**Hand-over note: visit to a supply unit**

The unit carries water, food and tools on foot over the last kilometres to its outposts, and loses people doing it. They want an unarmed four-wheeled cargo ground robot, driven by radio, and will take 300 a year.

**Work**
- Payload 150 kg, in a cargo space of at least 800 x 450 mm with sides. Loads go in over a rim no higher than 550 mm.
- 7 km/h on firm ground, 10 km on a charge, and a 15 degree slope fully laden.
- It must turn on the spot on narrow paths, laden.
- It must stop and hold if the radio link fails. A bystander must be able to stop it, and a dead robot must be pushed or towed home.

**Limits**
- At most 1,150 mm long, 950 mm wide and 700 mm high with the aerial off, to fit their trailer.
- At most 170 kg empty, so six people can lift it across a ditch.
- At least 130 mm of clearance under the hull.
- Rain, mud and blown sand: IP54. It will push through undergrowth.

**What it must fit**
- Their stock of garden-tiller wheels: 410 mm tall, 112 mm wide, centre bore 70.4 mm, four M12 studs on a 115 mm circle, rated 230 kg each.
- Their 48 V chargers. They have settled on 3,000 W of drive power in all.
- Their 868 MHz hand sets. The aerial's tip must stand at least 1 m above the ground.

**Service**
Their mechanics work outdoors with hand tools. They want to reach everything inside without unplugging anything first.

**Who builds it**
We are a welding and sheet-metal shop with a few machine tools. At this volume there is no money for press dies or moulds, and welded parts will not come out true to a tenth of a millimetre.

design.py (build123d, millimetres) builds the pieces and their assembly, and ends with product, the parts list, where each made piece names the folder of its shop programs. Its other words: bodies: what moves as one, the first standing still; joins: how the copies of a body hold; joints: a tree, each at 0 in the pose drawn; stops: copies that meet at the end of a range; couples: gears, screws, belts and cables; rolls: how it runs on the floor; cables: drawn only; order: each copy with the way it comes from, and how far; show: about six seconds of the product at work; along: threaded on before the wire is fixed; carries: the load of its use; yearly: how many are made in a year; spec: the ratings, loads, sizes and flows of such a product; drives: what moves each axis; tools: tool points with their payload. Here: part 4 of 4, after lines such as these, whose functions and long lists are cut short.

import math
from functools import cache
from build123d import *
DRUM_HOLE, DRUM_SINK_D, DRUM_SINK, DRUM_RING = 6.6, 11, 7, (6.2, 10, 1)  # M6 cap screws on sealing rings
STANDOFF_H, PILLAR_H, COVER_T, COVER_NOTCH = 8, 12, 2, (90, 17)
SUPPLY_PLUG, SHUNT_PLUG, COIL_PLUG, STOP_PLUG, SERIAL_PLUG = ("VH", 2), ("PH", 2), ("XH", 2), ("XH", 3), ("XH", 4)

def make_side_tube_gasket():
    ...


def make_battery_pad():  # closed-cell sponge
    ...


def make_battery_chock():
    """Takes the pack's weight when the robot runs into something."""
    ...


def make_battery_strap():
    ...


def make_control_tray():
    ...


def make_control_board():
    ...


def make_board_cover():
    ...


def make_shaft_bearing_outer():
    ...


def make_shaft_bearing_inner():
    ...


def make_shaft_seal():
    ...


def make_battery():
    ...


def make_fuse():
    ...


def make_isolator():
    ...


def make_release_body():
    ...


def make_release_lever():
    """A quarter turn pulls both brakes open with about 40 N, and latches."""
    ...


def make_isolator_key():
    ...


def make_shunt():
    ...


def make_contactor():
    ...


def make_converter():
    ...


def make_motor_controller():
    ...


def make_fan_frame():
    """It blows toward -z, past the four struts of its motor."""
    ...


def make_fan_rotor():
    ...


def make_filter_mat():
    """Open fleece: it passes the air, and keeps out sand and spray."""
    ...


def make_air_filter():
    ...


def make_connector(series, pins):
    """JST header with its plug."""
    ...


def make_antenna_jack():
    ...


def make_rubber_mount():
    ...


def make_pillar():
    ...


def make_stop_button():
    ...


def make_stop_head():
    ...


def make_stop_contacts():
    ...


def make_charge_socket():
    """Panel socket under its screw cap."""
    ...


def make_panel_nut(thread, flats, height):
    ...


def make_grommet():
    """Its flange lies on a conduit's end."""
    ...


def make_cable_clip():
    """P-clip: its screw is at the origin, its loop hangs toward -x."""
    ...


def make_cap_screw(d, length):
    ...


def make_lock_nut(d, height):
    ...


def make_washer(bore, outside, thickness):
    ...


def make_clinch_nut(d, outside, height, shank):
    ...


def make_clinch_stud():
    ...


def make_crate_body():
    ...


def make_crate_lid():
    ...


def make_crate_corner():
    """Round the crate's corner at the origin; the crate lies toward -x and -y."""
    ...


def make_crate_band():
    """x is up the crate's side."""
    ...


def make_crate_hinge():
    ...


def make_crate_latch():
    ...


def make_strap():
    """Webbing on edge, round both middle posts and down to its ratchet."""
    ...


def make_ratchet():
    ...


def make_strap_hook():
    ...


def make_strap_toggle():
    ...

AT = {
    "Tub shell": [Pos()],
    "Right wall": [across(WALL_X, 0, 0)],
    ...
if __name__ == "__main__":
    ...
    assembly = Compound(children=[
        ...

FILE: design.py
        *[at * make_side_tube_gasket() for at in AT["Side tube gasket"]],  # Side tube gasket
        *[at * make_shaft_bearing_outer() for at in AT["Shaft bearing outer"]],  # Shaft bearing outer
        *[at * make_shaft_bearing_inner() for at in AT["Shaft bearing inner"]],  # Shaft bearing inner
        *[at * make_shaft_seal() for at in AT["Shaft seal"]],  # Shaft seal
        *[at * make_washer(*DRUM_RING) for at in AT["Screw seal"]],  # Screw seal
        *[at * make_cap_screw(6, 20) for at in AT["Side tube screw"]],  # Side tube screw
        *[at * make_clinch_nut(6, 11, 4, 8.7) for at in AT["Wall clinch nut"]],  # Wall clinch nut
        *[at * make_battery_chock() for at in AT["Battery chock"]],  # Battery chock
        *[at * make_battery_pad() for at in AT["Battery pad"]],  # Battery pad
        *[at * make_battery() for at in AT["Battery"]],  # Battery
        *[at * make_fuse() for at in AT["Fuse"]],  # Fuse
        *[at * make_battery_strap() for at in AT["Battery strap"]],  # Battery strap
        *[at * make_isolator() for at in AT["Isolator"]],  # Isolator
        *[at * make_isolator_key() for at in AT["Isolator key"]],  # Isolator key
        *[at * make_release_body() for at in AT["Release body"]],  # Release body
        *[at * make_release_lever() for at in AT["Release lever"]],  # Release lever
        *[at * make_clinch_nut(5, 8.7, 2, 6.4) for at in AT["Clinch nut"]],  # Clinch nut
        *[at * make_cap_screw(5, 10) for at in AT["Small screw"]],  # Small screw
        *[at * make_fan_frame() for at in AT["Fan frame"]],  # Fan frame
        *[at * make_fan_rotor() for at in AT["Fan rotor"]],  # Fan rotor
        *[at * make_air_filter() for at in AT["Inlet filter"]],  # Inlet filter
        *[at * make_air_filter() for at in AT["Outlet filter"]],  # Outlet filter
        *[at * make_filter_mat() for at in AT["Inlet mat"]],  # Inlet mat
        *[at * make_filter_mat() for at in AT["Outlet mat"]],  # Outlet mat
        *[at * make_cap_screw(4, 8) for at in AT["Fan screw"]],  # Fan screw
        *[at * make_shunt() for at in AT["Shunt"]],  # Shunt
        *[at * make_contactor() for at in AT["Contactor"]],  # Contactor
        *[at * make_converter() for at in AT["Converter"]],  # Converter
        *[at * make_motor_controller() for at in AT["Motor controller"]],  # Motor controller
        *[at * make_rubber_mount() for at in AT["Rubber mount"]],  # Rubber mount
        *[at * make_clinch_nut(4, 7.9, 2, 5.4) for at in AT["Mount clinch nut"]],  # Mount clinch nut
        *[at * make_lock_nut(4, 5) for at in AT["Mount nut"]],  # Mount nut
        *[at * make_control_tray() for at in AT["Control tray"]],  # Control tray
        *[at * make_washer(3, 4.2, STANDOFF_H) for at in AT["Standoff"]],  # Standoff
        *[at * make_control_board() for at in AT["Control board"]],  # Control board
        *[at * make_connector(*SUPPLY_PLUG) for at in AT["Supply connector"]],  # Supply connector
        *[at * make_connector(*SHUNT_PLUG) for at in AT["Shunt connector"]],  # Shunt connector
        *[at * make_connector(*COIL_PLUG) for at in AT["Two-pin connector"]],  # Two-pin connector
        *[at * make_connector(*STOP_PLUG) for at in AT["Three-pin connector"]],  # Three-pin connector
        *[at * make_connector(*SERIAL_PLUG) for at in AT["Four-pin connector"]],  # Four-pin connector
        *[at * make_antenna_jack() for at in AT["Antenna jack"]],  # Antenna jack
        *[at * make_pillar() for at in AT["Pillar"]],  # Pillar
        *[at * make_board_cover() for at in AT["Board cover"]],  # Board cover
        *[at * make_cap_screw(3, 8) for at in AT["Cover screw"]],  # Cover screw
        *[at * make_stop_button() for at in AT["Stop button"]],  # Stop button
        *[at * make_stop_head() for at in AT["Stop head"]],  # Stop head
        *[at * make_panel_nut(22, 27, 6) for at in AT["Stop nut"]],  # Stop nut
        *[at * make_stop_contacts() for at in AT["Stop contacts"]],  # Stop contacts
        *[at * make_charge_socket() for at in AT["Charge socket"]],  # Charge socket
        *[at * make_panel_nut(20, 23, 3) for at in AT["Socket nut"]],  # Socket nut
        *[at * make_grommet() for at in AT["Grommet"]],  # Grommet
        *[at * make_clinch_stud() for at in AT["Clip stud"]],  # Clip stud
        *[at * make_cable_clip() for at in AT["Cable clip"]],  # Cable clip
        *[at * make_lock_nut(6, 7) for at in AT["Clip nut"]],  # Clip nut
        *[at * make_crate_body() for at in AT["Crate body"]],  # Crate body
        *[at * make_crate_lid() for at in AT["Crate lid"]],  # Crate lid
        *[at * make_crate_corner() for at in AT["Crate corner"]],  # Crate corner
        *[at * make_crate_band() for at in AT["Crate band"]],  # Crate band
        *[at * make_crate_hinge() for at in AT["Crate hinge"]],  # Crate hinge
        *[at * make_crate_latch() for at in AT["Crate latch"]],  # Crate latch
        *[at * make_strap() for at in AT["Strap"]],  # Strap
        *[at * make_ratchet() for at in AT["Ratchet"]],  # Ratchet
        *[at * make_strap_hook() for at in AT["Strap hook"]],  # Strap hook
        *[at * make_strap_toggle() for at in AT["Strap toggle"]],  # Strap toggle
    ])
